**Internal gripper for a hoist: one-page brief**

**Who needs it and why**
- Machine shops that handle brake discs and similar round parts with a light hoist.
- They need a gripper that hangs on the hook, enters the part's bore and lifts it. Today operators lift by hand or fit slings.

**What it must lift**
- Parts up to 10 kg.
- Bores from 95 to 103 mm, in a web up to 7 mm thick.
- There is 20 mm free below the web's top face. That face is flat out to 160 mm diameter.

**How it is used**
- One hand guides it; the other works the hoist.
- It must pick up and let go through hoist movement alone, on alternate set-downs.
- No air or electricity is available at the hook. The part must stay held if the hoist loses power.
- Held square, it enters the smallest bore with at least 2 mm clear all round.
- About 200 lifts a shift, indoors, with traces of coolant and chips.
- Machined faces must not be scratched.

**Limits**
- Within a 240 mm circle, to pass between stacked parts.
- At most 250 mm high at any point of its travel; headroom is short.
- At most 3 kg.
- The hoist's hook needs a 20 mm clear opening.
- Every unit is proof-loaded to twice its rating before delivery.

**Volume, cost and maker**
- 20 a year, built to order.
- Works cost aim: €1,500 each.
- Made by a small metalworking shop. There is no budget for moulds, dies or casting patterns, and one fitter assembles and services it with hand tools and a small press.

# The design

**What the brief comes down to**

The load is 100 N. With the gripper's own weight the hoist pulls about 120 N. That pull is the only energy available, so it must both grip and switch between holding and letting go.

**Gripping with the load's own weight**

1. **Three levers worked by a rising head.** The hook lifts a head, and three pairs of links pull up the outer ends of three levers, so the jaws below swing outward. The alternative is a central wedge pushing three jaws out. A 45° wedge gives 120 / 3 = 40 N per jaw before friction. A slimmer wedge gives more, but its slides sit in the bore among the chips. The levers give about 94 N (decision 3) on pivots that stay above the part. Two arms would not centre the part in both directions, and with four one might not bear.

2. **Lever sizes.** The pivot is at radius 33 mm. The lever is 66 mm long and the link 60 mm. Fully down, the link ends reach a 217 mm circle, inside the 240 mm allowed. The levers swing 27° for 38 mm of head travel; in webs of 5 to 7 mm the rated bores are gripped at 18 to 25.5°.

3. **Jaws that hook under the edge.** At 20.5° of swing each pair of links pulls its knee up with 40 N and inward with 24.5 N. The lever torque is 40 × 49.8 + 24.5 × 43.3 = 3,050 N mm. With a 95 mm bore in a 5 mm web the arm to the contact is 32.6 mm, which gives 94 N per pad. Plain pads at a friction of 0.2 would hold 3 × 94 × 0.2 = 56 N, little more than half the load. So each pad has a 22° cone that bears under the bore's lower edge and draws the part up against three feet. The least favourable rated case is a 103 mm bore in a 7 mm web. There, even without friction or the gripper's own weight, the pads lift with 3 × 67 N × sin 45° = 142 N against 100 N.

4. **Soft faces, steel core.** Pads and feet are acetal, which spares machined faces. The pad's neck has only 1.5 mm of wall, so a 5.92 mm steel spigot on the lever runs behind the cone. With a 95 mm bore in a 7 mm web the pad force is 91 N, and its line passes 15.4 mm from the middle of the spigot's root: 91 × 15.4 / 20.4 mm³ = 69 MPa, or 69 × 220 / 120 = about 126 MPa at proof load. One M2.5 screw holds each pad, because pads wear.

**Letting go without a hand on it**

5. **A flat step latch at one side.** A hand catch is cheaper but breaks the one-hand rule. A ring of cam teeth around the rod would keep the gripper balanced, but needs helical tracks. The cost aim decides for a notched flat catch, carried on a bar from the head and running in a milled channel.
   - At set-down a rib tips the catch. On the next lift the nose of a fixed trip block turns it upright and lets it pass, and the jaws spread.
   - At the following set-down the rib tips it again. The nose then falls into its notch and stops the head at 13.7 mm.
   - Latched, the pads span 89.5 mm, which leaves 2.7 mm each side in a 95 mm bore.

6. **Keeping the catch in line.** The latch steps with the catch up to 1.1 mm off centre. The bar sits on a milled tenon with 0.03 mm nominal play. Over 8 mm of straight flank and 52 mm of bar that allows 0.03 / 8 × 52 = 0.2 mm. Side play and tilt in the pivots add an estimated 0.7 mm. But with all flanks of tenon and mortise at their ±0.01 mm limits the play is 0.07 mm, which gives 0.46 + 0.7 = 1.16 mm, too much. The limits must be halved before release, for 0.33 + 0.7 = 1.03 mm. A wave washer pressing with 4.5 N keeps the catch where it was left.

7. **The rod's collar takes the landing.** It meets the guide bush 1.1 mm before the rib would bottom in the notch, so the rib only turns the catch. The upper stop is the levers meeting the foot blocks.

**Frame, pivots and hook**

8. **Welded frame.** A casting needs a pattern that 20 a year will not repay. Six 4 mm plates in three pairs stand in rebates of a turned hub, with a foot block between each pair. Accurate holes and the latch track are cut after welding, so distortion does not reach them.

9. **Pivots.** An M6 screw clamps a phosphor-bronze sleeve and the middle plate turns on it. The wing pivot carries about 96 N on 9.94 × 7.6 mm, or 1.3 MPa. Levers and lugs are ground from 8 to 7.6 mm, so stock tolerance does not take up the 0.2 to 0.3 mm side play.

10. **Guide.** A 9.9 mm rod slides in a bronze bush 30 mm long over its flange. At full lift the rod still fills about 28 mm of it.

11. **Hook.** A bought DIN 580 M8 eye has the 20 mm opening and is rated at 140 kg. M8 threads are tightened to 10 N m. In the 6.4 mm rod relief that gives about 6,250 N / 32 mm² = 195 MPa of tension before torsion.

**Making 20 a year**

- Wings, links, lugs, levers, cover and latch bar: laser-cut S355. Lugs and levers are also ground and reamed, and the lever's spigot is milled.
- Hub, head boss and side shaft: turned S355, with milled rebates, slots and tenon. The boss starts as hexagon bar.
- Foot blocks and latch housing: milled S355.
- Rod, coupling nut and trip pin: turned C45.
- Catch and trip block: milled 42CrMo4, hardened to 48 HRC. The catch pin is turned from the same steel.
- Bush and sleeves: turned phosphor bronze. Pads and feet: turned acetal.
- Rating plate: laser-cut aluminium.
- Bought: screws, nuts, washers, shims, wave washer and eye.
- S355 parts are painted, with pivot seats and rubbing faces left bare and greased. There are no cables or hoses.

**Order of assembly**

1. Weld wings, foot blocks and latch housing to the hub. Finish-machine and paint.
2. Press in the bush; fit the trip block and its pin.
3. Put each lever between its wings, slide the sleeve in from one side and bolt it.
4. Weld lugs and shaft to the boss and finish-machine. Fit rod, coupling nut and eye with permanent thread locker.
5. Lower the head into the hub. Fit the latch bar with its catch.
6. Bolt on the links with sleeves, shims and washers.
7. Fit cover, rating plate, feet and pads. Measure the pads' reach. Grease, cycle the latch and proof-load.

Routine service needs hand tools only. Pads and feet come off with one screw each, and the latch opens with two.

**Check against the brief**

- 10 kg, bores 95 to 103 mm, web to 7 mm: met by calculation for webs of 5 to 7 mm; lowest lift margin 1.4. Thinner webs are open (see the trade-offs).
- 20 mm below the web's top: met with new feet at nominal sizes, by 0.5 mm; the pads reach 19.5 mm as they swing, and wear of the feet uses up that margin. So the service instructions have the pads' deepest reach measured from the soles, and the feet changed before it comes to 20 mm. Foot, pivot height, lever and pad at ±0.2 mm each could take 0.8 mm, so every new gripper must be measured too, and too deep a pad shortened.
- Flat face of 160 mm: met; the feet span 146 mm.
- One hand guides it: not shown. The model has no handle yet; one clear of the moving links and levers must be added.
- Pick-up and release by hoist alone: to be tested, with the closer tenon of decision 6. The catch needs an estimated 24 mm of lift to pass, and the smallest bore gives 26.8 mm.
- No air or electricity; held on power loss: met while the hoist's brake holds.
- 2 mm clear on entry: met, 2.7 mm held square.
- 240 mm circle: met, 217 mm.
- 250 mm height: met, 222 mm at full lift.
- 3 kg: met on an estimate of 2.4 kg; to be weighed.
- 20 mm hook opening: met.
- No scratches; 200 lifts a shift with coolant and chips: to be tested. Acetal contacts, greased bronze and coated steel serve these.
- Twice-rated proof load: to be tested on every unit.
- No moulds, dies or patterns; one fitter with hand tools and a small press: met. Only the bush and the catch's pin are pressed.
- €1,500: not costed; parts and hours must be priced before release. The flat latch, laser-cut plates and welded frame serve it.

**Trade-offs, accepted and open**

- The side latch makes the empty gripper hang an estimated 4° askew, so a hand must square it to the bore.
- A web under 5 mm may hang slightly below the feet. This isn't settled: the buyer must say how thin the webs get, and for any under 5 mm the pads' necks must be shortened and the latch's travel reworked.
- Sharp bore edges will dent the pads.
- Long plain bores offer no edge to hook and are excluded.

design.py (build123d, millimetres) builds the pieces and their assembly, and ends with product, the parts list, where each made piece names the folder of its shop programs. Its other words: bodies: what moves as one, the first standing still; joins: how the copies of a body hold; joints: a tree, each at 0 in the pose drawn; holds_by: the pair that keeps a setting, or hand, or load; lifted: off the floor for this move; flexible: thin and springy; stops: copies that meet at the end of a range; loops: pins that close a linkage; followers: pushed along until they touch; order: each copy with the way it comes from, and how far; show: about six seconds of the product at work; stands: false if it is held, hung or bolted down; mounted: what a wall, door or bench holds; pushed: stays until it is moved on; carries: the load of its use; yearly: how many are made in a year; spec: the ratings, loads, sizes and flows of such a product; tools: tool points with their payload; tolerances: datums, sizes and fits that matter, by piece.

FILE: design.py
"""Three-arm internal gripper for a hoist, closed by the weight of its load, with an automatic step latch.

It lifts parts of up to 10 kg by a bore of 95 to 103 mm in a web of up to 7 mm, with 20 mm free below the web's top.
The cones of the pads bear on the bore's lower edge, centre the part and draw it up against the feet; a web under
5 mm may hang a little below them. It is not for long plain bores. Latched, the pads pass a bore of 91 mm, and their
cones slide off its edge. Rod, pivots and latch are greased. M6 nuts are tightened to 6 N m, M8 threads to 10 N m.

 Sizes that end in _H are heights along the rod above the soles
of the feet (upward in use), those in _R are distances from the rod, and those in _U run across the latch."""
import math

from build123d import *


# Linkage, fully set down
ARMS = 3
PIVOT_R, PIVOT_H = 33, 26  # lever pivot in the wings
LEVER_L, LEVER_ANGLE = 66, 20.5  # pivot to knee, and its slope
LINK_L = 60  # knee to head pivot
HEAD_R = 51.5
SWING = 27  # of the levers, up to their stop; the rated bores are gripped at 18 to 25.5
EDGE = 0.4  # broken edges and lead-ins
M2_5, M4, M6, M8 = 2.5, 4, 6, 8
PITCH = {M2_5: 0.45, M4: 0.7, M6: 1, M8: 1.25}


def knee_at(swing):
    slope = math.radians(LEVER_ANGLE + swing)
    return PIVOT_R + LEVER_L * math.cos(slope), PIVOT_H + LEVER_L * math.sin(slope)


def head_at(swing):
    r, h = knee_at(swing)
    return h + math.sqrt(LINK_L**2 - (r - HEAD_R) ** 2)


def link_slope(swing):
    return math.degrees(math.acos((HEAD_R - knee_at(swing)[0]) / LINK_L))


KNEE_R, KNEE_H = knee_at(0)
HEAD_H = head_at(0)
LINK_ANGLE = link_slope(0)
KNEE_SWING = SWING + LINK_ANGLE - link_slope(SWING)
STROKE = head_at(SWING) - HEAD_H

# Pivots: the screw clamps a bronze sleeve, and the middle plate turns on it. Sleeves' seats and rubbing faces stay unpainted.
BOLT_HOLE = 6.1  # on ISO 4762 M6
EYE_BORE = 10  # H7
SLEEVE_D = EYE_BORE - 0.06
LEVER_STOCK, LINK_T, WING_T = 8, 5, 4
LEVER_T = LEVER_STOCK - 0.4  # levers and lugs are ground on both sides, so that the plate's tolerance takes no side play
SHIM_T, SHIM_D = 0.5, 16  # DIN 988
WING_GAP = LEVER_T + 0.3
WING_FACE = WING_GAP / 2 + WING_T
WING_SLEEVE_L = WING_GAP + WING_T + 0.1  # slides in through one wing and is clamped against the other
LINK_GAP = LEVER_T + 2 * SHIM_T + 0.2
PIVOT_HEADS = (-1, 1, -1)  # the side of each arm on which the screw's head lies: away from the latch
KNEE_HEADS = (1, -1, -1)

# Hub and guide
DISC_D, DISC_T, DISC_H = 40, 5, 7
HUB_D, HUB_L, HUB_FLAT = 32, 33, 13.5  # body with a rebate for each wing; the tongue between two sets their gap
REBATE_RAD = 3.5
NECK_D, NECK_L = 20, 59
HUB_BORE = 10.5
SEAT_D, SEAT_DEPTH = 14, 28.5  # H7
SEAT_DRILL_D, SEAT_DRILL_DEPTH = 13.5, 30
BUSH_D, BUSH_L, BUSH_BORE = SEAT_D + 0.045, 28, 10
BUSH_FLANGE_D, BUSH_FLANGE_T = 18, 2
STOP_H = DISC_H + NECK_L + BUSH_FLANGE_T

# Wings and feet
WING_H = DISC_H + DISC_T
WING_END_R, WING_W = 68, 26
WING_SLOPE = 14  # the corner that is cut away
ROOT_NOTCH_W, ROOT_NOTCH_L = 2.5, 4  # clears the rebate's round corner
FOOT_R, FOOT_D, FOOT_T, FOOT_ROUND = 60.5, 24.5, 7, 4
FOOT_NECK_D = 16  # leaves room for the jaw
FOOT_SINK_D = 11.4
M4_CLEAR = 4.5
BLOCK_T, BLOCK_FLANGE_T = 7, 2.5  # its flange lies in a step of each wing

# Levers and jaw pads
BOSS_RAD, KNEE_RAD, LEVER_FILLET = 12.5, 11, 4
JAW_H, JAW_W = 4.5, 22
HEEL_RAD, HEEL_L = 2.5, 10  # the jaw's rounded inner corners
JAW_OUT, JAW_DROP = JAW_W - BOSS_RAD, PIVOT_H - JAW_H
PAD_R, PAD_D, PAD_L, PAD_NOSE_D, PAD_NOSE_L = 31, 14.5, 23.5, 10, 3.5
PAD_NECK_D, PAD_NECK_L, PAD_CONE, PAD_BLEND = 9, 12, 22, 2  # the cone stands 40 to 48 degrees off the rod as it grips, and 31 when latched
PAD_CONE_L = (PAD_D - PAD_NECK_D) / 2 / math.tan(math.radians(PAD_CONE))
PAD_BORE, SPIGOT_L = 6, 17.5  # the steel spigot backs the cone where the work bears
SPIGOT_D = PAD_BORE - 0.08
PAD_HOLE, PAD_RECESS_D, PAD_RECESS = 2.7, 4.8, 3.8
SPIGOT_TAP, SPIGOT_DRILL = 7.5, 10  # depths for M2.5
STOP_R = PIVOT_R + JAW_OUT / math.cos(math.radians(SWING)) + (PIVOT_H - WING_H) * math.tan(math.radians(SWING))  # where the jaw meets the foot block
LINK_RAD = 13

# Head
ROD_D, ROD_TIP_H = 9.9, 1  # the bush closes by 0.03 as it is pressed in
ROD_SEAT_D = 9.95  # in the boss
CENTRE_D, CENTRE_PILOT_D, CENTRE_PILOT_L = 3.35, 1.6, 3  # centre hole, DIN 332 A
COLLAR_D, COLLAR_T = 14, 3  # lands on the bush at every set-down
HEAD_AF, HEAD_L, HEAD_BORE = 25, 25, 10  # hexagon bar
BOSS_H = STOP_H + COLLAR_T
LUG_RAD, LUG_HEEL = 9, 2  # the heel rests on top of the boss
LUG_SLOT_W, LUG_SLOT_DEPTH, LUG_SLOT_ANGLE = LEVER_T + 0.1, 1.5, 90 - 180 / ARMS
M8_RELIEF_D, M8_RELIEF_W, M8_RELIEF_RAD, M8_LEAD, ROD_THREAD_L = 6.4, 3, 1, 0.8, 13
COUPLING_AF, COUPLING_T = 32, 10
COUPLING_D, COUPLING_L = 16, 35
COUPLING_H = BOSS_H + HEAD_L
SHAFT_D, SHAFT_H = 15, 80
PILOT_D, PILOT_L = 6, 4  # centres the shaft for welding
MORTISE_W, MORTISE_L, MORTISE_RAD, TENON_L = 10, 12, 2, 2.5  # clocks the latch bar
TENON_PLAY = 0.03  # keeps the catch within 0.2 of its place; the latch steps with it 1.1 to either side
TENON_LIMIT = 0.01  # plus or minus, on each flank of tenon and mortise
SHAFT_THREAD_L = 13

# Latch; the housing's sizes count from the middle of its lower inner edge
LATCH_ANGLE = 180 / ARMS
CASE_R, CASE_W, CASE_T, CASE_FLOOR, CASE_WALL = 32, 79, 19, 4.5, 8
CASE_L, COVER_L = 48, 40  # of the floor, and of walls and cover
TRACK_T, GUIDE_T = 6, 5  # heights over the floor: rib and trip block, guide
INNER_U = CASE_W / 2 - CASE_WALL
RIB_U, RIB_W = -7, 3.5
RIB_L, RIB_SLOPE, RIB_RAD = 11.5, 5, 1  # its point only turns the catch, with 2 N: the rod's collar lands 1.1 before the notch would bottom
TIP_RAD = 0.6  # of the nose and the catch's horns
RAIL_U, RAIL_H, RAIL_BLEND = 35, 3, 1
GUIDE_U, GUIDE_KNEE_U, GUIDE_FROM, GUIDE_KNEE = -12.5, -14, 32, 37  # steers the catch back in
GUIDE_FILLET = 3.5
RELIEF_U, RELIEF_D, RELIEF_DEPTH = 20, 10, 1.5  # room for the tips of two pivot screws
SPANNER_U, SPANNER_W, SPANNER_L, SPANNER_RAD, SPANNER_DEPTH = 30.25, 7.5, 26, 3.5, 2.3  # room for a spanner on their nuts
COVER_T = 4
COVER_SCREW_U = (CASE_W - CASE_WALL) / 2
COVER_TAP, COVER_DRILL = 8, 11.5  # depths for M4
PLATE_W, PLATE_L, PLATE_T = 57, 32, 0.5
TRIP_U, TRIP_H = 23, 22
TRIP_D, TRIP_HOLE, TRIP_SLOT_W, TRIP_SLOT_DEPTH = 7.5, 4.2, 1.5, 1.5
TRIP_L = CASE_T - CASE_FLOOR - TRACK_T - 0.3  # ends just under the cover
TRIP_SHANK_L = TRACK_T + CASE_FLOOR - 0.1
TOE_U, TOE_W, TOE_H = 13.7, 14, 15
NOSE_U, NOSE_H, NOSE_L, NOSE_LEAD, NOSE_LEAD_L = 7.5, 43.5, 12.5, 1.5, 2.5  # holds the catch at a lift of 13.7
THROAT_U, THROAT_H, THROAT_SLOPE = 15.5, 22, 3  # room for the catch's horns
ROOT_RAD = 1.6  # of the notches
BAR_W, BAR_T, BAR_BORE = 16, 3, 8
LATCH_PLAY = 0.8  # of the catch over the floor, and of the bar over rib and trip block
BAR_R = CASE_R + CASE_FLOOR + TRACK_T + LATCH_PLAY
BAR_L, BAR_OVER = 52, 2
CATCH_H = SHAFT_H - BAR_L
CATCH_L, CATCH_W, CATCH_T, CATCH_POSE = 24, 14, TRACK_T, 84.5
CATCH_NOTCH, CATCH_WAIST, WAIST_RAD, CATCH_BORE = 5.5, 1.5, 10, 5
DOME_D, DOME_T, DOME_RIM = 15, 1.6, 0.5
JOURNAL_D, CATCH_SEAT_D = BAR_BORE - 0.08, CATCH_BORE + 0.03
WAVE_D, WAVE_BORE, WAVE_T, WAVE_HIGH = 14, 8.2, 0.12, 1  # two waves, 1.9 high when free, 5 N/mm: 4.5 N as fitted, a drag of 8 N mm on the catch

# Standard parts
CAP_SCREWS = {M2_5: (4.5, 2), M4: (7, 3), M6: (10, 5)}  # ISO 4762: head, key
LOCK_NUTS = {M6: (10, 4.4, 6), M8: (13, 5.8, 8)}  # DIN 985: flats, hexagon, height
WASHERS = {M6: (6.4, 12), M8: (8.4, 16)}  # ISO 7089
WASHER_T = 1.6
SUNK_HEAD_D, SUNK_HEAD_T, SUNK_KEY, SUNK_L = 8, 2.3, 2.5, 16  # DIN 7991 M4
FOOT_SCREW_H = (FOOT_SINK_D - SUNK_HEAD_D) / 2
EYE_OUTER, EYE_INNER, EYE_COLLAR_D, EYE_COLLAR_T, EYE_THREAD_L = 36, 20, 20, 6, 13  # DIN 580 M8

UP = (Align.CENTER, Align.CENTER, Align.MIN)
DOWN = (Align.CENTER, Align.CENTER, Align.MAX)
Z = (0, 0, 1)


def outline(corners, plane=Plane.XY):
    """A closed sketch through corners (x, y), or (x, y, radius) where they are rounded."""
    with BuildSketch(plane) as sketch:
        Polygon(*[corner[:2] for corner in corners], align=None)
        for x, y, *radius in corners:
            if radius:
                fillet(sketch.vertices().sort_by_distance((x, y, 0))[0], radius[0])
    return sketch.sketch


def section(corners):
    """The half section (radius, z) of a turned piece."""
    return outline(corners, Plane.XZ)


def rims(part, diameter):
    """The round edges of that diameter."""
    return part.edges().filter_by(GeomType.CIRCLE).filter_by(lambda edge: abs(2 * edge.radius - diameter) < 0.001)


def drilled(diameter, depth):
    """The half section of a blind hole down from z = 0, with the drill's point."""
    return section([(0, 0), (diameter / 2, 0), (diameter / 2, -depth), (0, -depth - diameter / 2 / math.tan(math.radians(59)))])


# Frame
HUB_PROFILE = [(DISC_D / 2 - EDGE, 0), (DISC_D / 2, EDGE), (DISC_D / 2, DISC_T), (HUB_D / 2, DISC_T), (HUB_D / 2, HUB_L - EDGE), (HUB_D / 2 - EDGE, HUB_L),
               (NECK_D / 2, HUB_L, 1), (NECK_D / 2, NECK_L - EDGE), (NECK_D / 2 - EDGE, NECK_L)]


def make_hub():
    with BuildPart() as hub:
        revolve(section([(0, 0), *HUB_PROFILE, (0, NECK_L)]), Axis.Z)
        with BuildSketch(*[Plane.YZ.rotated((0, 0, 360 / ARMS * i)).offset(HUB_FLAT) for i in range(ARMS)]):
            with Locations(*[(side * (WING_GAP + HUB_D / 2) / 2, DISC_T) for side in (1, -1)]):
                RectangleRounded(HUB_D / 2, NECK_L, REBATE_RAD, align=(Align.CENTER, Align.MIN))
        extrude(amount=HUB_D / 2 - HUB_FLAT, mode=Mode.SUBTRACT)
        revolve(drilled(SEAT_DRILL_D, SEAT_DRILL_DEPTH).moved(Pos(0, 0, NECK_L)), Axis.Z, mode=Mode.SUBTRACT)
        with Locations((0, 0, NECK_L)):
            CounterBoreHole(HUB_BORE / 2, SEAT_D / 2, SEAT_DEPTH)
        chamfer([rims(hub, SEAT_D).sort_by(Axis.Z)[-1], rims(hub, HUB_BORE).sort_by(Axis.Z)[0]], EDGE)
    return hub.part


def wing_sketch():
    """About the pivot. It stands on the disc, with its root in the hub's rebate."""
    root, stop, end, sole = HUB_FLAT - PIVOT_R, STOP_R - PIVOT_R, WING_END_R - PIVOT_R, WING_H - PIVOT_H
    top, step = sole + WING_W, sole + BLOCK_FLANGE_T
    notch = [(root, sole + ROOT_NOTCH_L), (root + ROOT_NOTCH_W, sole + ROOT_NOTCH_L), (root + ROOT_NOTCH_W, sole)]
    return outline([*notch, (stop, sole), (stop, step), (end, step), (end, top - WING_SLOPE, 4), (end - WING_SLOPE, top, 4), (root, top)])


def make_wing():
    """On the side of the pivot's nut."""
    with BuildPart() as wing:
        extrude(wing_sketch(), WING_T, dir=Z)
        Hole(BOLT_HOLE / 2)
    return wing.part


def make_sleeve_wing():
    """On the side of the screw's head; the sleeve goes in through it."""
    with BuildPart() as wing:
        extrude(wing_sketch(), WING_T, dir=Z)
        Hole(EYE_BORE / 2)
        chamfer(rims(wing, EYE_BORE), EDGE)
    return wing.part


def make_foot_block():
    """Spaces the wings, takes the foot's M4 screw and stops the lever."""
    with BuildPart() as block:
        with Locations((STOP_R - FOOT_R, 0, 0)):
            Box(WING_END_R - STOP_R, WING_GAP, BLOCK_T, align=(Align.MIN, Align.CENTER, Align.MIN))
            Box(WING_END_R - STOP_R, 2 * WING_FACE, BLOCK_FLANGE_T, align=(Align.MIN, Align.CENTER, Align.MIN))
        Hole(M4 / 2)
    return block.part


def rib_sketch():
    left, right = RIB_U, RIB_U + RIB_W
    return outline([(left, 0), (right, 0), (right, RIB_L, RIB_RAD), (left, RIB_L - RIB_SLOPE)])


GUIDE_CORNERS = [(-INNER_U, 0), (-INNER_U, GUIDE_FROM, GUIDE_FILLET), (GUIDE_KNEE_U, GUIDE_KNEE, 1), (GUIDE_U, CASE_L)]
COVER_SCREWS = [(side * COVER_SCREW_U, COVER_L / 2) for side in (-1, 1)]
RELIEFS = [(side * RELIEF_U, PIVOT_H - WING_H) for side in (-1, 1)]
SPANNER_POCKETS = [(side * SPANNER_U, PIVOT_H - WING_H) for side in (-1, 1)]
TRIP_HOLE_AT = (TRIP_U, TRIP_H - WING_H)


def seat_at(u):
    """The height of a wing's face over the housing's underside, that far from the middle."""
    angle = math.radians(LATCH_ANGLE)
    return (WING_FACE + u * math.cos(angle)) / math.sin(angle) - CASE_R


def make_latch_housing():
    """Its rails lie in the vee of two wings, and their shoulders on the wings' top edges."""
    half = [(RAIL_U, 0, RAIL_BLEND), (RAIL_U, -RAIL_H), (CASE_W / 2, -RAIL_H), (CASE_W / 2, CASE_T)]
    seat = [(INNER_U, seat_at(INNER_U)), (CASE_W / 2, seat_at(INNER_U)), (CASE_W / 2, seat_at(CASE_W / 2))]
    with BuildPart() as housing:
        extrude(outline([*half, *[(-u, *rest) for u, *rest in reversed(half)]], Plane.XZ), CASE_L, dir=(0, 1, 0))
        for side in (1, -1):
            extrude(outline([(side * u, z) for u, z in seat], Plane.XZ), WING_W, dir=(0, 1, 0), mode=Mode.SUBTRACT)
        with Locations((0, 0, CASE_FLOOR)):
            Box(2 * INNER_U, CASE_L, CASE_T, align=(Align.CENTER, Align.MIN, Align.MIN), mode=Mode.SUBTRACT)
        with Locations((0, COVER_L, CASE_FLOOR + GUIDE_T)):
            Box(CASE_W, CASE_L, CASE_T, align=(Align.CENTER, Align.MIN, Align.MIN), mode=Mode.SUBTRACT)
        extrude(rib_sketch(), CASE_FLOOR + TRACK_T, dir=Z)
        extrude(outline([*GUIDE_CORNERS, (-COVER_SCREW_U, CASE_L), (-COVER_SCREW_U, 0)], Plane.XY.offset(CASE_FLOOR)), GUIDE_T, dir=Z)
        with Locations(*RELIEFS):
            Cylinder(RELIEF_D / 2, RELIEF_DEPTH, align=UP, mode=Mode.SUBTRACT)
        with BuildSketch():
            with Locations(*SPANNER_POCKETS):
                RectangleRounded(SPANNER_W, SPANNER_L, SPANNER_RAD)
        extrude(amount=SPANNER_DEPTH, mode=Mode.SUBTRACT)
        with Locations(TRIP_HOLE_AT):
            Hole(M4 / 2)
        with Locations(*[(u, y, CASE_T) for u, y in COVER_SCREWS]):
            Hole(M4 / 2, COVER_DRILL)
    return housing.part


BUSH_PROFILE = [(BUSH_D / 2 - 0.3, -BUSH_L), (BUSH_D / 2, 1 - BUSH_L), (BUSH_D / 2, 0), (BUSH_FLANGE_D / 2, 0), (BUSH_FLANGE_D / 2, BUSH_FLANGE_T - EDGE), (BUSH_FLANGE_D / 2 - EDGE, BUSH_FLANGE_T)]


def make_guide_bush():
    with BuildPart() as bush:
        revolve(section([(0, -BUSH_L), *BUSH_PROFILE, (0, BUSH_FLANGE_T)]), Axis.Z)
        Hole(BUSH_BORE / 2)
        chamfer(rims(bush, BUSH_BORE), EDGE)
    return bush.part


FOOT_PROFILE = [(FOOT_D / 2, 0, FOOT_ROUND), (FOOT_D / 2, FOOT_T, 1), (FOOT_NECK_D / 2, FOOT_T, 1), (FOOT_NECK_D / 2, WING_H)]


def make_foot():
    with BuildPart() as foot:
        revolve(section([(0, 0), *FOOT_PROFILE, (0, WING_H)]), Axis.Z)
        with Locations(Rot(180, 0, 0)):
            CounterSinkHole(M4_CLEAR / 2, FOOT_SINK_D / 2, counter_sink_angle=90)
    return foot.part


# Arms
KNEE = (KNEE_R - PIVOT_R, KNEE_H - PIVOT_H)


def lever_sketch():
    """About the pivot: the arm to the knee, and the leg down to the jaw."""
    taper = math.degrees(math.asin((BOSS_RAD - KNEE_RAD) / LEVER_L))
    above, below = (Vector(1, 0).rotate(Axis.Z, LEVER_ANGLE + side * (90 - taper)) for side in (1, -1))
    with BuildSketch() as sketch:
        Circle(BOSS_RAD)
        with Locations(KNEE):
            Circle(KNEE_RAD)
        Polygon(below * BOSS_RAD, Vector(KNEE) + below * KNEE_RAD, Vector(KNEE) + above * KNEE_RAD, above * BOSS_RAD, align=None)
        with Locations((-BOSS_RAD, 0)):
            Rectangle(JAW_W, JAW_DROP, align=(Align.MIN, Align.MAX))
        fillet(sketch.vertices().filter_by_position(Axis.X, JAW_OUT - 0.01, JAW_OUT + 0.01).sort_by(Axis.Y)[-1], LEVER_FILLET)
    return sketch.sketch


JAW_FACE = Plane((PAD_R - PIVOT_R, -JAW_DROP, LEVER_T / 2), x_dir=(1, 0, 0), z_dir=(0, -1, 0))


def make_lever():
    with BuildPart() as lever:
        extrude(lever_sketch(), LEVER_T, dir=Z)
        with Locations((0, 0), KNEE):
            Hole(EYE_BORE / 2)
        chamfer(rims(lever, EYE_BORE), EDGE)
        with BuildSketch(JAW_FACE):
            with Locations((PIVOT_R - BOSS_RAD - PAD_R, 0)):
                Rectangle(HEEL_RAD, LEVER_T, align=(Align.MIN, Align.CENTER))
                RectangleRounded(JAW_W, LEVER_T, HEEL_RAD, align=(Align.MIN, Align.CENTER), mode=Mode.SUBTRACT)
        extrude(amount=-HEEL_L, mode=Mode.SUBTRACT)
        with BuildSketch(JAW_FACE):
            Circle(SPIGOT_D / 2)
        extrude(amount=SPIGOT_L)  # carries the pad
        chamfer(rims(lever, SPIGOT_D).sort_by(Axis.Y)[0], EDGE)
        with Locations(JAW_FACE.offset(SPIGOT_L)):
            Hole(M2_5 / 2, SPIGOT_DRILL)
    return lever.part


PAD_PROFILE = [(PAD_NECK_D / 2, 0), (PAD_NECK_D / 2, PAD_NECK_L, PAD_BLEND), (PAD_D / 2, PAD_NECK_L + PAD_CONE_L, PAD_BLEND), (PAD_D / 2, PAD_L - PAD_NOSE_L), (PAD_NOSE_D / 2, PAD_L)]


def make_jaw_pad():
    with BuildPart() as pad:
        revolve(section([(0, 0), *PAD_PROFILE, (0, PAD_L)]), Axis.Z)
        Cylinder(PAD_BORE / 2, SPIGOT_L, align=UP, mode=Mode.SUBTRACT)
        chamfer(rims(pad, PAD_BORE).sort_by(Axis.Z)[0], EDGE)
        with Locations((0, 0, PAD_L)):
            CounterBoreHole(PAD_HOLE / 2, PAD_RECESS_D / 2, PAD_RECESS)
    return pad.part


def link_sketch():
    with BuildSketch() as sketch:
        with Locations((LINK_L / 2, 0)):
            SlotCenterToCenter(LINK_L, 2 * LINK_RAD)
    return sketch.sketch


LINK_HOLES = [(0, 0), (LINK_L, 0)]


def make_link():
    with BuildPart() as link:
        extrude(link_sketch(), LINK_T, dir=Z)
        with Locations(*LINK_HOLES):
            Hole(BOLT_HOLE / 2)
    return link.part


SLEEVE_EDGE = 0.3


def sleeve(length):
    with BuildPart() as part:
        Cylinder(SLEEVE_D / 2, length)
        Hole(BOLT_HOLE / 2)
        chamfer(part.edges().filter_by(GeomType.CIRCLE), SLEEVE_EDGE)
    return part.part


def make_wing_sleeve():
    return sleeve(WING_SLEEVE_L)


def make_link_sleeve():
    return sleeve(LINK_GAP)


# Head
def make_head_boss():
    """A slot for each lug, and a flat for the side shaft."""
    with BuildPart() as boss:
        with BuildSketch():
            RegularPolygon(HEAD_AF / 2, 6, major_radius=False)
            with PolarLocations(HEAD_AF / 2, ARMS, LUG_SLOT_ANGLE):
                Rectangle(2 * LUG_SLOT_DEPTH, LUG_SLOT_W, mode=Mode.SUBTRACT)
        extrude(amount=HEAD_L)
        Hole(HEAD_BORE / 2)
        chamfer(rims(boss, HEAD_BORE), EDGE)
        revolve(drilled(PILOT_D, PILOT_L + 0.5).moved(Location((0, HEAD_AF / 2, SHAFT_H - BOSS_H), (-90, 0, 0))), Axis((0, 0, SHAFT_H - BOSS_H), (0, 1, 0)), mode=Mode.SUBTRACT)
    return boss.part


def lug_sketch():
    """About the head pivot."""
    length = HEAD_R - HEAD_AF / 2 + LUG_SLOT_DEPTH
    with BuildSketch() as sketch:
        Circle(LUG_RAD)
        Rectangle(length, 2 * LUG_RAD, align=(Align.MAX, Align.CENTER))
        with Locations((-length, LUG_RAD)):
            Rectangle(LUG_HEEL, HEAD_H + LUG_RAD - COUPLING_H, align=(Align.MAX, Align.MAX))
    return sketch.sketch


def make_head_lug():
    with BuildPart() as lug:
        extrude(lug_sketch(), LEVER_T, dir=Z)
        Hole(EYE_BORE / 2)
        chamfer(rims(lug, EYE_BORE), EDGE)
    return lug.part


def m8_end(shoulder, length):
    """A round relief and an M8 thread beyond a shoulder."""
    start, tip, depth = shoulder + M8_RELIEF_W, shoulder + length, (M8 - M8_RELIEF_D) / 2
    return [(M8_RELIEF_D / 2, shoulder, M8_RELIEF_RAD), (M8_RELIEF_D / 2, start - depth, M8_RELIEF_RAD), (M8 / 2, start), (M8 / 2, tip - M8_LEAD), (M8 / 2 - M8_LEAD, tip)]


SHAFT_L = BAR_R - HEAD_AF / 2
SHAFT_PILOT = [(PILOT_D / 2 - 0.05 - EDGE, -PILOT_L), (PILOT_D / 2 - 0.05, EDGE - PILOT_L), (PILOT_D / 2 - 0.05, 0), (SHAFT_D / 2 - EDGE, 0), (SHAFT_D / 2, EDGE)]
SHAFT_SHOULDER = SHAFT_L + TENON_L
SHAFT_END = SHAFT_SHOULDER + SHAFT_THREAD_L


def mortise_sketch(play=0):
    """Less its play, it is the tenon."""
    with BuildSketch() as sketch:
        RectangleRounded(MORTISE_W - play, MORTISE_L - play, MORTISE_RAD)
    return sketch.sketch


def make_side_shaft():
    with BuildPart() as shaft:
        revolve(section([(0, -PILOT_L), *SHAFT_PILOT, (SHAFT_D / 2, SHAFT_SHOULDER), *m8_end(SHAFT_SHOULDER, SHAFT_THREAD_L), (0, SHAFT_END)]), Axis.Z)
        with BuildSketch(Plane.XY.offset(SHAFT_L)):
            Circle(SHAFT_D)
            add(mortise_sketch(TENON_PLAY), mode=Mode.SUBTRACT)
        extrude(amount=TENON_L, mode=Mode.SUBTRACT)
    return shaft.part


GUIDE_L = STOP_H - ROD_TIP_H
ROD_SHOULDER = GUIDE_L + COLLAR_T + HEAD_L - 0.5
ROD_L = ROD_SHOULDER + ROD_THREAD_L
ROD_GUIDE = [(ROD_D / 2 - 0.5, 0), (ROD_D / 2, 0.5), (ROD_D / 2, GUIDE_L), (COLLAR_D / 2 - EDGE, GUIDE_L), (COLLAR_D / 2, GUIDE_L + EDGE)]
ROD_SEAT = [(COLLAR_D / 2, GUIDE_L + COLLAR_T - EDGE), (COLLAR_D / 2 - EDGE, GUIDE_L + COLLAR_T), (ROD_SEAT_D / 2, GUIDE_L + COLLAR_T), (ROD_SEAT_D / 2, ROD_SHOULDER - EDGE), (ROD_SEAT_D / 2 - EDGE, ROD_SHOULDER)]
CENTRE_DEPTH = CENTRE_D / 2 / math.tan(math.radians(30))


def make_rod():
    with BuildPart() as rod:
        revolve(section([(0, CENTRE_DEPTH), (CENTRE_D / 2, 0), *ROD_GUIDE, *ROD_SEAT, *m8_end(ROD_SHOULDER, ROD_THREAD_L), (0, ROD_L)]), Axis.Z)
        revolve(drilled(CENTRE_PILOT_D, CENTRE_PILOT_L).moved(Rot(180, 0, 0)), Axis.Z, mode=Mode.SUBTRACT)
    return rod.part


COUPLING_CORNER = COUPLING_AF / 2 / math.cos(math.radians(30))
COUPLING_BEVEL = (COUPLING_CORNER - COUPLING_AF / 2 + 1) * math.tan(math.radians(30))
COUPLING_NECK = [(COUPLING_D / 2 - EDGE, 0), (COUPLING_D / 2, EDGE), (COUPLING_D / 2, COUPLING_L - COUPLING_T, 1), (COUPLING_AF / 2 - 0.5, COUPLING_L - COUPLING_T), (COUPLING_CORNER + 0.5, COUPLING_L - COUPLING_T + COUPLING_BEVEL)]
COUPLING_TOP = [(COUPLING_CORNER + 0.5, COUPLING_L - COUPLING_BEVEL), (COUPLING_AF / 2 - 0.5, COUPLING_L)]


def make_coupling_nut():
    """Draws the rod's collar against the boss, and takes the lifting eye."""
    with BuildPart() as nut:
        with BuildSketch():
            RegularPolygon(COUPLING_AF / 2, 6, major_radius=False)
        extrude(amount=COUPLING_L)
        revolve(section([(0, 0), *COUPLING_NECK, *COUPLING_TOP, (0, COUPLING_L)]), Axis.Z, mode=Mode.INTERSECT)
        Hole(M8 / 2)
    return nut.part


# Latch
def bar_sketch():
    """About the catch's pivot."""
    with BuildSketch() as sketch:
        with Locations((0, (BAR_L + BAR_OVER) / 2)):
            SlotCenterToCenter(BAR_L + BAR_OVER, BAR_W, rotation=90)
    return sketch.sketch


def make_latch_bar():
    with BuildPart() as bar:
        extrude(bar_sketch(), BAR_T, dir=Z)
        Hole(BAR_BORE / 2)
        chamfer(rims(bar, BAR_BORE), EDGE)
        extrude(mortise_sketch().moved(Pos(0, BAR_L)), BAR_T, dir=Z, mode=Mode.SUBTRACT)
        chamfer(bar.faces().sort_by(Axis.Z)[0].inner_wires().sort_by(Axis.Y)[-1].edges(), EDGE)
    return bar.part


def catch_sketch():
    """Upright, as it passes the nose: a notch in each end and a waist in each side."""
    half = [(CATCH_W / 2, CATCH_L / 2, TIP_RAD), (0, CATCH_L / 2 - CATCH_NOTCH, ROOT_RAD), (-CATCH_W / 2, CATCH_L / 2, TIP_RAD), (CATCH_WAIST - CATCH_W / 2, 0, WAIST_RAD)]
    return outline(half + [(-x, -y, radius) for x, y, radius in half])


def make_catch():
    with BuildPart() as catch:
        extrude(catch_sketch(), CATCH_T, dir=Z)
        Hole(CATCH_BORE / 2)
        chamfer(rims(catch, CATCH_BORE).sort_by(Axis.Z)[-1], EDGE)
    return catch.part


JOURNAL_L = BAR_T + WAVE_HIGH
CATCH_PIN_L = JOURNAL_L + CATCH_T - 0.2
CATCH_PIN_PROFILE = [(CATCH_SEAT_D / 2 - 0.2, -CATCH_PIN_L), (CATCH_SEAT_D / 2, 0.6 - CATCH_PIN_L), (CATCH_SEAT_D / 2, -JOURNAL_L), (JOURNAL_D / 2 - 0.3, -JOURNAL_L), (JOURNAL_D / 2, 0.3 - JOURNAL_L),
                     (JOURNAL_D / 2, 0), (DOME_D / 2, 0), (DOME_D / 2, DOME_RIM)]
DOME_RAD = ((DOME_D / 2) ** 2 + (DOME_T - DOME_RIM) ** 2) / (2 * (DOME_T - DOME_RIM))


def make_catch_pin():
    with BuildPart() as pin:
        with BuildSketch(Plane.XZ):
            with BuildLine():
                Polyline((0, DOME_T), (0, -CATCH_PIN_L), *CATCH_PIN_PROFILE)
                RadiusArc(CATCH_PIN_PROFILE[-1], (0, DOME_T), -DOME_RAD)
            make_face()
        revolve(axis=Axis.Z)
    return pin.part


def trip_block_sketch():
    """About its pin. The back lies on the housing's wall; the nose turns the catch and holds it."""
    back, top = INNER_U - 0.05, NOSE_H + NOSE_L
    corners = [(TOE_U, TOE_H, 0.5), (TOE_U + TOE_W, TOE_H), (back, TOE_H + back - TOE_U - TOE_W), (back, top, 1), (NOSE_U + NOSE_LEAD, top), (NOSE_U, top - NOSE_LEAD_L),
               (NOSE_U, NOSE_H, TIP_RAD), (THROAT_U, NOSE_H, ROOT_RAD), (THROAT_U, THROAT_H, ROOT_RAD), (TOE_U, THROAT_H - THROAT_SLOPE)]
    return outline([(u - TRIP_U, h - TRIP_H, *radius) for u, h, *radius in corners])


def make_trip_block():
    with BuildPart() as block:
        extrude(trip_block_sketch(), TRACK_T, dir=Z)
        Hole(TRIP_HOLE / 2)
    return block.part


TRIP_PIN_PROFILE = [(M4 / 2 - 0.5, -TRIP_SHANK_L), (M4 / 2, 0.5 - TRIP_SHANK_L), (M4 / 2, 0), (TRIP_D / 2, 0), (TRIP_D / 2, TRIP_L - 0.3), (TRIP_D / 2 - 0.3, TRIP_L)]
TRIP_THREAD_L = TRIP_SHANK_L - 3


def make_trip_pin():
    """M4; its shoulder clamps the block, and the cover keeps it from backing out."""
    with BuildPart() as pin:
        revolve(section([(0, -TRIP_SHANK_L), *TRIP_PIN_PROFILE, (0, TRIP_L)]), Axis.Z)
        with Locations((0, 0, TRIP_L)):
            Box(2 * TRIP_D, TRIP_SLOT_W, TRIP_SLOT_DEPTH, align=DOWN, mode=Mode.SUBTRACT)  # for a screwdriver
    return pin.part


def cover_sketch():
    with BuildSketch() as sketch:
        RectangleRounded(CASE_W, COVER_L, 1, align=(Align.CENTER, Align.MIN))
    return sketch.sketch


def make_latch_cover():
    with BuildPart() as cover:
        extrude(cover_sketch(), COVER_T, dir=Z)
        with Locations(*COVER_SCREWS):
            Hole(M4_CLEAR / 2)
    return cover.part


def plate_sketch():
    with BuildSketch() as sketch:
        RectangleRounded(PLATE_W, PLATE_L, 2)
    return sketch.sketch


def make_rating_plate():
    with BuildPart() as plate:
        extrude(plate_sketch(), PLATE_T, dir=Z)
    return plate.part


# Bought parts
def make_cap_screw(d, length):
    head, key = CAP_SCREWS[d]
    with BuildPart() as screw:
        Cylinder(d / 2, length, align=DOWN)
        chamfer(screw.edges().sort_by(Axis.Z)[0], d / 10)
        Cylinder(head / 2, d, align=UP)
        chamfer(screw.edges().sort_by(Axis.Z)[-1], d / 12)
        with BuildSketch(Plane.XY.offset(d)):
            RegularPolygon(key / 2, 6, major_radius=False)
        extrude(amount=-0.55 * d, mode=Mode.SUBTRACT)
    return screw.part


def make_foot_screw():
    with BuildPart() as screw:
        revolve(section([(0, 0), (SUNK_HEAD_D / 2, 0), (M4 / 2, (M4 - SUNK_HEAD_D) / 2), (M4 / 2, EDGE - SUNK_L), (M4 / 2 - EDGE, -SUNK_L), (0, -SUNK_L)]), Axis.Z)
        with BuildSketch():
            RegularPolygon(SUNK_KEY / 2, 6, major_radius=False)
        extrude(amount=-1.8, mode=Mode.SUBTRACT)
    return screw.part


def make_lock_nut(d):
    flats, hexagon, height = LOCK_NUTS[d]
    corner, bevel, collar = flats / 2 / math.cos(math.radians(30)) + 0.05, d / 10, 0.47 * flats
    with BuildPart() as nut:
        with BuildSketch():
            RegularPolygon(flats / 2, 6, major_radius=False)
        extrude(amount=height)
        revolve(section([(d / 2, 0), (flats / 2 - 0.05, 0), (corner, bevel), (corner, hexagon - bevel), (flats / 2 - 0.05, hexagon), (collar, hexagon), (collar, height, 0.2 * d), (d / 2, height)]), Axis.Z, mode=Mode.INTERSECT)
    return nut.part


def make_ring(bore, outside, thickness):
    with BuildPart() as ring:
        Cylinder(outside / 2, thickness, align=UP)
        Hole(bore / 2)
    return ring.part


def make_wave_washer():
    wave = (WAVE_HIGH - WAVE_T) / 2
    turns = [math.radians(angle) for angle in range(0, 360, 10)]
    edges = [Edge.make_spline([(d / 2 * math.cos(a), d / 2 * math.sin(a), wave + wave * math.cos(2 * a)) for a in turns], periodic=True) for d in (WAVE_BORE, WAVE_D)]
    with BuildPart() as washer:
        extrude(Face.make_surface_from_curves(*edges), amount=WAVE_T, dir=Z)
    return washer.part


def make_lifting_eye():
    wire = (EYE_OUTER - EYE_INNER) / 2
    with BuildPart() as eye:
        Cylinder(M8 / 2, EYE_THREAD_L, align=DOWN)
        chamfer(eye.faces().sort_by(Axis.Z)[0].edges(), 0.75)
        Cylinder(EYE_COLLAR_D / 2, 0.45 * EYE_COLLAR_T, align=UP)
        with Locations((0, 0, 0.45 * EYE_COLLAR_T)):
            Cone(0.49 * EYE_COLLAR_D, 0.28 * wire, 0.55 * EYE_COLLAR_T, align=UP)
        with Locations(Location((0, 0, EYE_OUTER / 2), (90, 0, 0))):
            Torus(EYE_OUTER / 2 - wire / 2, wire / 2)
    return eye.part


LINK_FACE = LINK_GAP / 2 + LINK_T
AXIS_Z = 65.1
AXIAL = Location(Plane((0, 0, AXIS_Z), x_dir=(0, 0, 1), z_dir=(0, 1, 0)))  # z along the rod, x along the upper arm
ARM = [AXIAL * Rot(0, 0, 360 / ARMS * i) for i in range(ARMS)]
LATCH = AXIAL * Rot(0, 0, LATCH_ANGLE) * Location(Plane((0, 0, 0), x_dir=(0, 1, 0), z_dir=(1, 0, 0)))  # x across, y along the rod, z outward
CASE = LATCH * Pos(0, WING_H, CASE_R)
SIDES = (1, -1)
JOINTS = ((KNEE_R, KNEE_H), (HEAD_R, HEAD_H))


def plate(arm, r, h, middle, thickness):
    """A flat piece in the plane of an arm, its middle that far to the side."""
    return arm * Pos(r, middle + thickness / 2, h) * Rot(90, 0, 0)


def across(arm, r, h, side, distance):
    """On a pivot, that far to one side of the arm, with z pointing away from it."""
    return arm * Pos(r, side * distance, h) * Rot(-90 * side, 0, 0)


def under(arm, r, h):
    """With z pointing to the work."""
    return arm * Pos(r, 0, h) * Rot(180, 0, 0)


def point(place, x=0, y=0, z=0):
    return [round(v, 4) for v in (place * Pos(x, y, z)).position]


def way(place, x=0, y=0, z=0):
    return [round(v, 6) for v in (place * Pos(x, y, z)).position - place.position]

if __name__ == "__main__":
    wing, sleeve_wing, foot_block, foot, foot_screw = make_wing(), make_sleeve_wing(), make_foot_block(), make_foot(), make_foot_screw()
    lever, pad, link, lug = make_lever(), make_jaw_pad(), make_link(), make_head_lug()
    wing_sleeve, link_sleeve, shim = make_wing_sleeve(), make_link_sleeve(), make_ring(EYE_BORE + 0.06, SHIM_D, SHIM_T)
    wing_screw, link_screw, pad_screw, cover_screw = make_cap_screw(M6, 25), make_cap_screw(M6, 30), make_cap_screw(M2_5, 8), make_cap_screw(M4, 10)
    nut, washer = make_lock_nut(M6), make_ring(*WASHERS[M6], WASHER_T)
    pivots = [(arm, r, h, head) for arm, head in zip(ARM, KNEE_HEADS) for r, h in JOINTS]
    nut_washers = (0, 0, WASHER_T)  # beside the latch there is no room for one
    assembly = Compound(children=[
        AXIAL * Pos(0, 0, DISC_H) * make_hub(),  # Hub-1
        *[plate(arm, PIVOT_R, PIVOT_H, -head * (WING_GAP + WING_T) / 2, WING_T) * wing for arm, head in zip(ARM, PIVOT_HEADS)],  # Wing
        *[plate(arm, PIVOT_R, PIVOT_H, head * (WING_GAP + WING_T) / 2, WING_T) * sleeve_wing for arm, head in zip(ARM, PIVOT_HEADS)],  # Sleeve wing
        *[arm * Pos(FOOT_R, 0, WING_H) * foot_block for arm in ARM],  # Foot block
        CASE * make_latch_housing(),  # Latch housing-1
        AXIAL * Pos(0, 0, DISC_H + NECK_L) * make_guide_bush(),  # Guide bush-1
        *[arm * Pos(FOOT_R, 0, 0) * foot for arm in ARM],  # Foot
        *[under(arm, FOOT_R, FOOT_SCREW_H) * foot_screw for arm in ARM],  # Foot screw
        LATCH * Pos(TRIP_U, TRIP_H, CASE_R + CASE_FLOOR) * make_trip_block(),  # Trip block-1
        LATCH * Pos(TRIP_U, TRIP_H, CASE_R + CASE_FLOOR + TRACK_T) * make_trip_pin(),  # Trip pin-1
        CASE * Pos(0, 0, CASE_T) * make_latch_cover(),  # Latch cover-1
        *[CASE * Pos(u, y, CASE_T + COVER_T) * cover_screw for u, y in COVER_SCREWS],  # Cover screw
        CASE * Pos(0, COVER_L / 2, CASE_T + COVER_T) * make_rating_plate(),  # Rating plate-1
        *[across(arm, PIVOT_R, PIVOT_H, head, (WING_SLEEVE_L - WING_GAP) / 2) * wing_sleeve for arm, head in zip(ARM, PIVOT_HEADS)],  # Wing sleeve
        *[across(arm, PIVOT_R, PIVOT_H, head, WING_SLEEVE_L - WING_GAP / 2) * wing_screw for arm, head in zip(ARM, PIVOT_HEADS)],  # Wing screw
        across(ARM[2], PIVOT_R, PIVOT_H, -PIVOT_HEADS[2], WING_FACE) * washer,  # Wing washer-1
        *[across(arm, PIVOT_R, PIVOT_H, -head, WING_FACE + lift) * nut for arm, head, lift in zip(ARM, PIVOT_HEADS, nut_washers)],  # Wing nut
        *[plate(arm, PIVOT_R, PIVOT_H, 0, LEVER_T) * lever for arm in ARM],  # Lever
        *[under(arm, PAD_R, JAW_H) * pad for arm in ARM],  # Jaw pad
        *[under(arm, PAD_R, JAW_H - PAD_L + PAD_RECESS) * pad_screw for arm in ARM],  # Pad screw
        *[plate(arm, KNEE_R, KNEE_H, side * (LINK_GAP + LINK_T) / 2, LINK_T) * Rot(0, 0, LINK_ANGLE) * link for arm in ARM for side in SIDES],  # Link
        *[across(arm, r, h, 1, 0) * link_sleeve for arm, r, h, head in pivots],  # Link sleeve
        *[across(arm, r, h, side, LINK_GAP / 2 - SHIM_T) * shim for arm, r, h, head in pivots for side in SIDES],  # Shim ring
        *[across(arm, r, h, side, LINK_FACE) * washer for arm, r, h, head in pivots for side in (head, -head)],  # Link washer
        *[across(arm, r, h, head, LINK_FACE + WASHER_T) * link_screw for arm, r, h, head in pivots],  # Link screw
        *[across(arm, r, h, -head, LINK_FACE + WASHER_T) * nut for arm, r, h, head in pivots],  # Link nut
        AXIAL * Pos(0, 0, BOSS_H) * Rot(0, 0, LATCH_ANGLE - 90) * make_head_boss(),  # Head boss-1
        *[plate(arm, HEAD_R, HEAD_H, 0, LEVER_T) * lug for arm in ARM],  # Head lug
        LATCH * Pos(0, SHAFT_H, HEAD_AF / 2) * make_side_shaft(),  # Side shaft-1
        AXIAL * Pos(0, 0, ROD_TIP_H) * make_rod(),  # Rod-1
        AXIAL * Pos(0, 0, COUPLING_H) * make_coupling_nut(),  # Coupling nut-1
        AXIAL * Pos(0, 0, COUPLING_H + COUPLING_L) * make_lifting_eye(),  # Lifting eye-1
        LATCH * Pos(0, CATCH_H, BAR_R) * make_latch_bar(),  # Latch bar-1
        LATCH * Pos(0, SHAFT_H, BAR_R + BAR_T) * make_ring(*WASHERS[M8], WASHER_T),  # Bar washer-1
        LATCH * Pos(0, SHAFT_H, BAR_R + BAR_T + WASHER_T) * make_lock_nut(M8),  # Bar nut-1
        LATCH * Pos(0, CATCH_H, BAR_R + BAR_T) * make_wave_washer(),  # Wave washer-1
        LATCH * Pos(0, CATCH_H, BAR_R + JOURNAL_L) * make_catch_pin(),  # Catch pin-1
        LATCH * Pos(0, CATCH_H, BAR_R - CATCH_T) * Rot(0, 0, -CATCH_POSE) * make_catch(),  # Catch-1
    ])


def copies(piece, *numbers):
    return [f"{piece}-{n}" for n in numbers]


def made(piece, material, finish, **more):
    return {piece: {"folder": piece.lower().replace(" ", "_"), "material": material, "finish": finish, **more}}


def thread(male, d, start, end):
    return {"male": male, "d": d, "pitch": PITCH[d], "from": list(start), "to": list(end)}


def lock_nut(d, grams):
    return {"bought": f"nylon-insert hexagon nut DIN 985 M{d}, class 8", "material": "steel", "finish": "zinc steel", "grams": grams, "threads": [thread(False, d, (0, 0, 0), (0, 0, LOCK_NUTS[d][1]))]}


def flanks(y, z, play=0):
    """The four flanks of the mortise, or of the tenon, are gauged."""
    across_x, across_y = (MORTISE_W - play) / 2, (MORTISE_L - play) / 2
    places = [at for side in SIDES for at in ([side * across_x, y, z], [0, y + side * across_y, z])]
    return {"general": "ISO 2768-mK", "features": [{"at": at, "place": TENON_LIMIT} for at in places]}


def put(names, direction, travel):
    return {"put": [names] if isinstance(names, str) else names, "from": direction, "travel": travel}


STEEL, SILVER, WHITE = "structural steel S355", "#b4b3b8 paint", "#eeeef0 plastic"
ABOVE, BELOW, OUTSIDE = way(AXIAL, z=1), way(AXIAL, z=-1), way(LATCH, z=1)
RATED_KG = 10
NUMBERS = range(1, ARMS + 1)
# One working cycle, as (lift, seconds).
CYCLE = [(7.2, 0.25), (19, 1.8), (27, 0.5), (38, 0.4),  # lift: the nose turns the catch upright and lets it by, the jaws spread
         (4.6, 0.6), (0, 0.8),  # set down: the rib enters the notch and tips the catch, the collar lands
         (7, 0.25), (13.5, 1),  # lift: the nose falls into the other notch, the jaws stay drawn in
         (3, 0.3), (0, 0.6)]  # set down on the next part: the rib turns the catch out of the nose's way


def pair(n):
    """The numbers of arm n's two copies of a piece."""
    return 2 * n - 1, 2 * n


def link_body(n):
    rings = range(4 * n - 3, 4 * n + 1)
    return [name for piece in ("Link", "Link sleeve", "Link screw", "Link nut") for name in copies(piece, *pair(n))] + copies("Shim ring", *rings) + copies("Link washer", *rings)


def wing_steps(n):
    arm, head = ARM[n - 1], PIVOT_HEADS[n - 1]
    return [put(f"Wing-{n}", way(arm, y=-head), 20), put(f"Sleeve wing-{n}", way(arm, y=head), 20), put(f"Foot block-{n}", BELOW, 15)]


def lever_steps(n):
    arm, head = ARM[n - 1], PIVOT_HEADS[n - 1]
    return [put(f"Lever-{n}", ABOVE, 85), put(f"Wing sleeve-{n}", way(arm, y=head), 16),
            *([put("Wing washer-1", way(arm, y=-head), 10)] if n == ARMS else []),
            put(f"Wing nut-{n}", BELOW, 30), put(f"Wing screw-{n}", way(arm, y=head), 30)]


def link_steps(n):
    arm, head = ARM[n - 1], KNEE_HEADS[n - 1]
    near, far, first = way(arm, y=head), way(arm, y=-head), 4 * n - 3
    return [put(copies("Link sleeve", *pair(n)), near, 12),
            put(copies("Shim ring", first, first + 2), way(arm, y=1), 8), put(copies("Shim ring", first + 1, first + 3), way(arm, y=-1), 8),
            put(f"Link-{pair(n)[0]}", way(arm, y=1), 10), put(f"Link-{pair(n)[1]}", way(arm, y=-1), 10),
            put(copies("Link washer", first, first + 2), near, 8), put(copies("Link screw", *pair(n)), near, 32),
            put(copies("Link washer", first + 1, first + 3), far, 12), put(copies("Link nut", *pair(n)), far, 12)]


product = {
    "name": "Three-arm internal gripper with automatic latch",
    "yearly": 20,
    "pieces": {
        **made("Hub", STEEL, SILVER),
        **made("Wing", STEEL, SILVER),
        **made("Sleeve wing", STEEL, SILVER),
        **made("Foot block", STEEL, SILVER),
        **made("Latch housing", STEEL, SILVER, threads=[thread(False, M4, (*TRIP_HOLE_AT, CASE_FLOOR), (*TRIP_HOLE_AT, 0))]),
        **made("Guide bush", "phosphor bronze", "bronze"),
        **made("Foot", "acetal (POM)", WHITE),
        **made("Trip block", "alloy steel 42CrMo4", "steel"),
        **made("Trip pin", "steel C45", "zinc steel", threads=[thread(True, M4, (0, 0, -TRIP_SHANK_L), (0, 0, TRIP_THREAD_L - TRIP_SHANK_L))]),
        **made("Latch cover", STEEL, SILVER),
        **made("Rating plate", "aluminium 5052-H32", "aluminium"),
        **made("Wing sleeve", "phosphor bronze", "bronze"),
        **made("Lever", STEEL, SILVER),
        **made("Jaw pad", "acetal (POM)", WHITE),
        **made("Link", STEEL, SILVER),
        **made("Link sleeve", "phosphor bronze", "bronze"),
        **made("Head boss", STEEL, SILVER),
        **made("Head lug", STEEL, SILVER),
        **made("Side shaft", STEEL, SILVER),
        **made("Rod", "steel C45", "steel", threads=[thread(True, M8, (0, 0, ROD_L), (0, 0, ROD_SHOULDER + M8_RELIEF_W))]),
        **made("Coupling nut", "steel C45", "nickel", threads=[thread(False, M8, (0, 0, 0), (0, 0, COUPLING_L))]),
        **made("Latch bar", STEEL, SILVER),
        **made("Catch pin", "alloy steel 42CrMo4", "zinc steel"),
        **made("Catch", "alloy steel 42CrMo4", "blackened steel"),
        # Foot, cover and pad screws and the trip pin are set with medium thread locker, and come out with a hand tool.
        "Foot screw": {"bought": "countersunk socket screw DIN 7991 M4x16, 10.9", "material": "steel", "finish": "zinc steel", "grams": 1.7, "threads": [thread(True, M4, (0, 0, -SUNK_HEAD_T), (0, 0, -SUNK_L))]},
        "Cover screw": {"bought": "ISO4762 M4x10", "finish": "zinc steel"},
        "Pad screw": {"bought": "ISO4762 M2.5x8", "finish": "zinc steel"},
        "Wing screw": {"bought": "ISO4762 M6x25", "finish": "zinc steel"},
        "Wing washer": {"bought": "ISO7089 M6"},
        "Wing nut": lock_nut(M6, 2.3),
        "Link screw": {"bought": "ISO4762 M6x30", "finish": "zinc steel"},
        "Link washer": {"bought": "ISO7089 M6"},
        "Link nut": lock_nut(M6, 2.3),
        "Bar washer": {"bought": "ISO7089 M8"},
        "Bar nut": lock_nut(M8, 5),
        "Shim ring": {"bought": "shim ring 10 x 16 x 0.5, steel, DIN 988", "material": "steel strip, cold rolled", "finish": "steel", "grams": 0.48},
        "Wave washer": {"bought": "wave spring washer 8 x 14 x 0.12, two waves, 1.9 free height, 5 N/mm, 4.5 N at 1 mm", "material": "spring steel", "finish": "bright steel", "grams": 0.1, "flexible": True},
        "Lifting eye": {"bought": "eye bolt DIN580 M8, 140 kg, steel C15E, zinc-plated", "material": "forged steel C15E", "finish": "zinc steel", "grams": 47, "threads": [thread(True, M8, (0, 0, -EYE_THREAD_L), (0, 0, 0))]},
    },
    "bodies": {
        "frame": ["Hub-1"],
        "head": ["Head boss-1", *copies("Head lug", *NUMBERS), "Side shaft-1", "Rod-1", "Coupling nut-1", "Lifting eye-1", "Latch bar-1", "Bar washer-1", "Bar nut-1", "Wave washer-1"],
        **{f"lever {n}": [f"Lever-{n}", f"Jaw pad-{n}", f"Pad screw-{n}"] for n in NUMBERS},
        **{f"links {n}": link_body(n) for n in NUMBERS},
        "catch": ["Catch-1", "Catch pin-1"],
    },
    # All welds are TIG fillets, made before the coat; their beads are left off
    # Pivot holes, bores, the latch's track and its tenon are cut after welding, from the bores for the rod.
    "joins": [
        *[[f"{wing}-{n}", other, "weld"] for n in NUMBERS for wing in ("Wing", "Sleeve wing") for other in ("Hub-1", f"Foot block-{n}")],
        ["Latch housing-1", "Wing-1", "weld"], ["Latch housing-1", "Wing-2", "weld"],
        *[[f"Head lug-{n}", "Head boss-1", "weld"] for n in NUMBERS],
        ["Side shaft-1", "Head boss-1", "weld"],
        ["Guide bush-1", "Hub-1", "press"],
        ["Catch pin-1", "Catch-1", "press"],
        ["Rating plate-1", "Latch cover-1", "glue"],
        # The two threads that carry the load are locked for good, so that a twisting hook can't undo them.
        ["Coupling nut-1", "Rod-1", "glue"], ["Lifting eye-1", "Coupling nut-1", "glue"],
    ],
    "joints": [
        {"name": "lift", "type": "slide", "on": "frame", "moves": "head", "at": point(AXIAL, z=STOP_H), "axis": ABOVE, "range": [0, round(STROKE, 2)], "holds_by": "load", "lifted": True},  # the hoist lifts the head, and its weight lowers it
        *[{"name": f"jaw {n}", "type": "hinge", "on": "frame", "moves": f"lever {n}", "at": point(arm, PIVOT_R, 0, PIVOT_H), "axis": way(arm, y=-1), "range": [0, SWING]} for n, arm in zip(NUMBERS, ARM)],
        *[{"name": f"knee {n}", "type": "hinge", "on": f"lever {n}", "moves": f"links {n}", "at": point(arm, KNEE_R, 0, KNEE_H), "axis": way(arm, y=1), "range": [0, round(KNEE_SWING, 2)]} for n, arm in zip(NUMBERS, ARM)],
        {"name": "catch", "type": "hinge", "on": "head", "moves": "catch", "at": point(LATCH, 0, CATCH_H, BAR_R), "axis": way(LATCH, z=-1), "holds_by": ["Wave washer-1", "Catch pin-1"]},
    ],
    "loops": [{"between": [f"links {n}", "head"], "at": point(arm, HEAD_R, 0, HEAD_H), "axis": way(arm, y=1)} for n, arm in zip(NUMBERS, ARM)],
    "stops": [{"joint": "lift", "at": 0, "between": ["Rod-1", "Guide bush-1"]}, {"joint": "lift", "at": round(STROKE, 2), "between": ["Lever-1", "Foot block-1"]}],  # each of the three levers meets its block
    "followers": [{"joint": "catch", "between": ["Catch-1", "Trip block-1", "Latch housing-1"], "pushed": True}],
    "order": [
        {"put": ["Hub-1"]},
        *[step for n in NUMBERS for step in wing_steps(n)],
        put("Latch housing-1", OUTSIDE, 30),
        put("Guide bush-1", ABOVE, 32),
        put("Trip block-1", OUTSIDE, 20), put("Trip pin-1", OUTSIDE, 22),
        *[step for n in NUMBERS for step in lever_steps(n)],
        {"group": "head", "steps": [
            {"put": ["Head boss-1"]}, put("Side shaft-1", OUTSIDE, 10),
            *[put(f"Head lug-{n}", way(arm, x=1), 10) for n, arm in zip(NUMBERS, ARM)],
            put("Rod-1", BELOW, 48), put("Coupling nut-1", ABOVE, 16), put("Lifting eye-1", ABOVE, 16)]},
        put("@head", ABOVE, 72),
        {"group": "latch bar", "steps": [{"put": ["Latch bar-1"]}, put("Wave washer-1", OUTSIDE, 10), put("Catch pin-1", OUTSIDE, 14), put("Catch-1", way(LATCH, z=-1), 10)]},
        put("@latch bar", OUTSIDE, 25), put("Bar washer-1", OUTSIDE, 16), put("Bar nut-1", OUTSIDE, 16),
        *[step for n in NUMBERS for step in link_steps(n)],
        put("Latch cover-1", OUTSIDE, 10), put(copies("Cover screw", 1, 2), OUTSIDE, 14), put("Rating plate-1", OUTSIDE, 10),
        put(copies("Foot", *NUMBERS), BELOW, 15), put(copies("Foot screw", *NUMBERS), BELOW, 22),
        put(copies("Jaw pad", *NUMBERS), BELOW, 20), put(copies("Pad screw", *NUMBERS), BELOW, 16),
    ],
    "show": [{"move": {"lift": lift}, "seconds": seconds, "steady": True} for lift, seconds in CYCLE],
    "carries": [{"on": copies("Jaw pad", *NUMBERS), "newtons": 10 * RATED_KG, "way": BELOW}],
    "tools": [{"on": "Hub-1", "at": point(AXIAL), "payload_kg": RATED_KG}],  # the load's centre; it hangs on the three pads, not on the hub
    "tolerances": {"Side shaft": flanks(0, SHAFT_L + TENON_L / 2, TENON_PLAY), "Latch bar": flanks(BAR_L, BAR_T / 2)},
    "stands": False,
    "mounted": ["Lifting eye-1"],  # it hangs free on a hoist's hook
    "spec": {
        "grams": 2200,
        "work": [{"drive": "lift", "by": "motor", "out": "jaw 1", "travel": SWING, "newtons": 2500, "rated": 10 * RATED_KG + 20}],  # the motor is the hoist's, and it pulls with the weight of load and gripper
        "loads": [{"on": "Jaw pad-1", "newtons": 85, "way": way(ARM[0] * Rot(0, -PAD_CONE, 0), x=-1), "at": point(ARM[0], PAD_R + (PAD_NECK_D + PAD_D) / 4, 0, JAW_H - PAD_NECK_L - PAD_CONE_L / 2)}],
    },
}
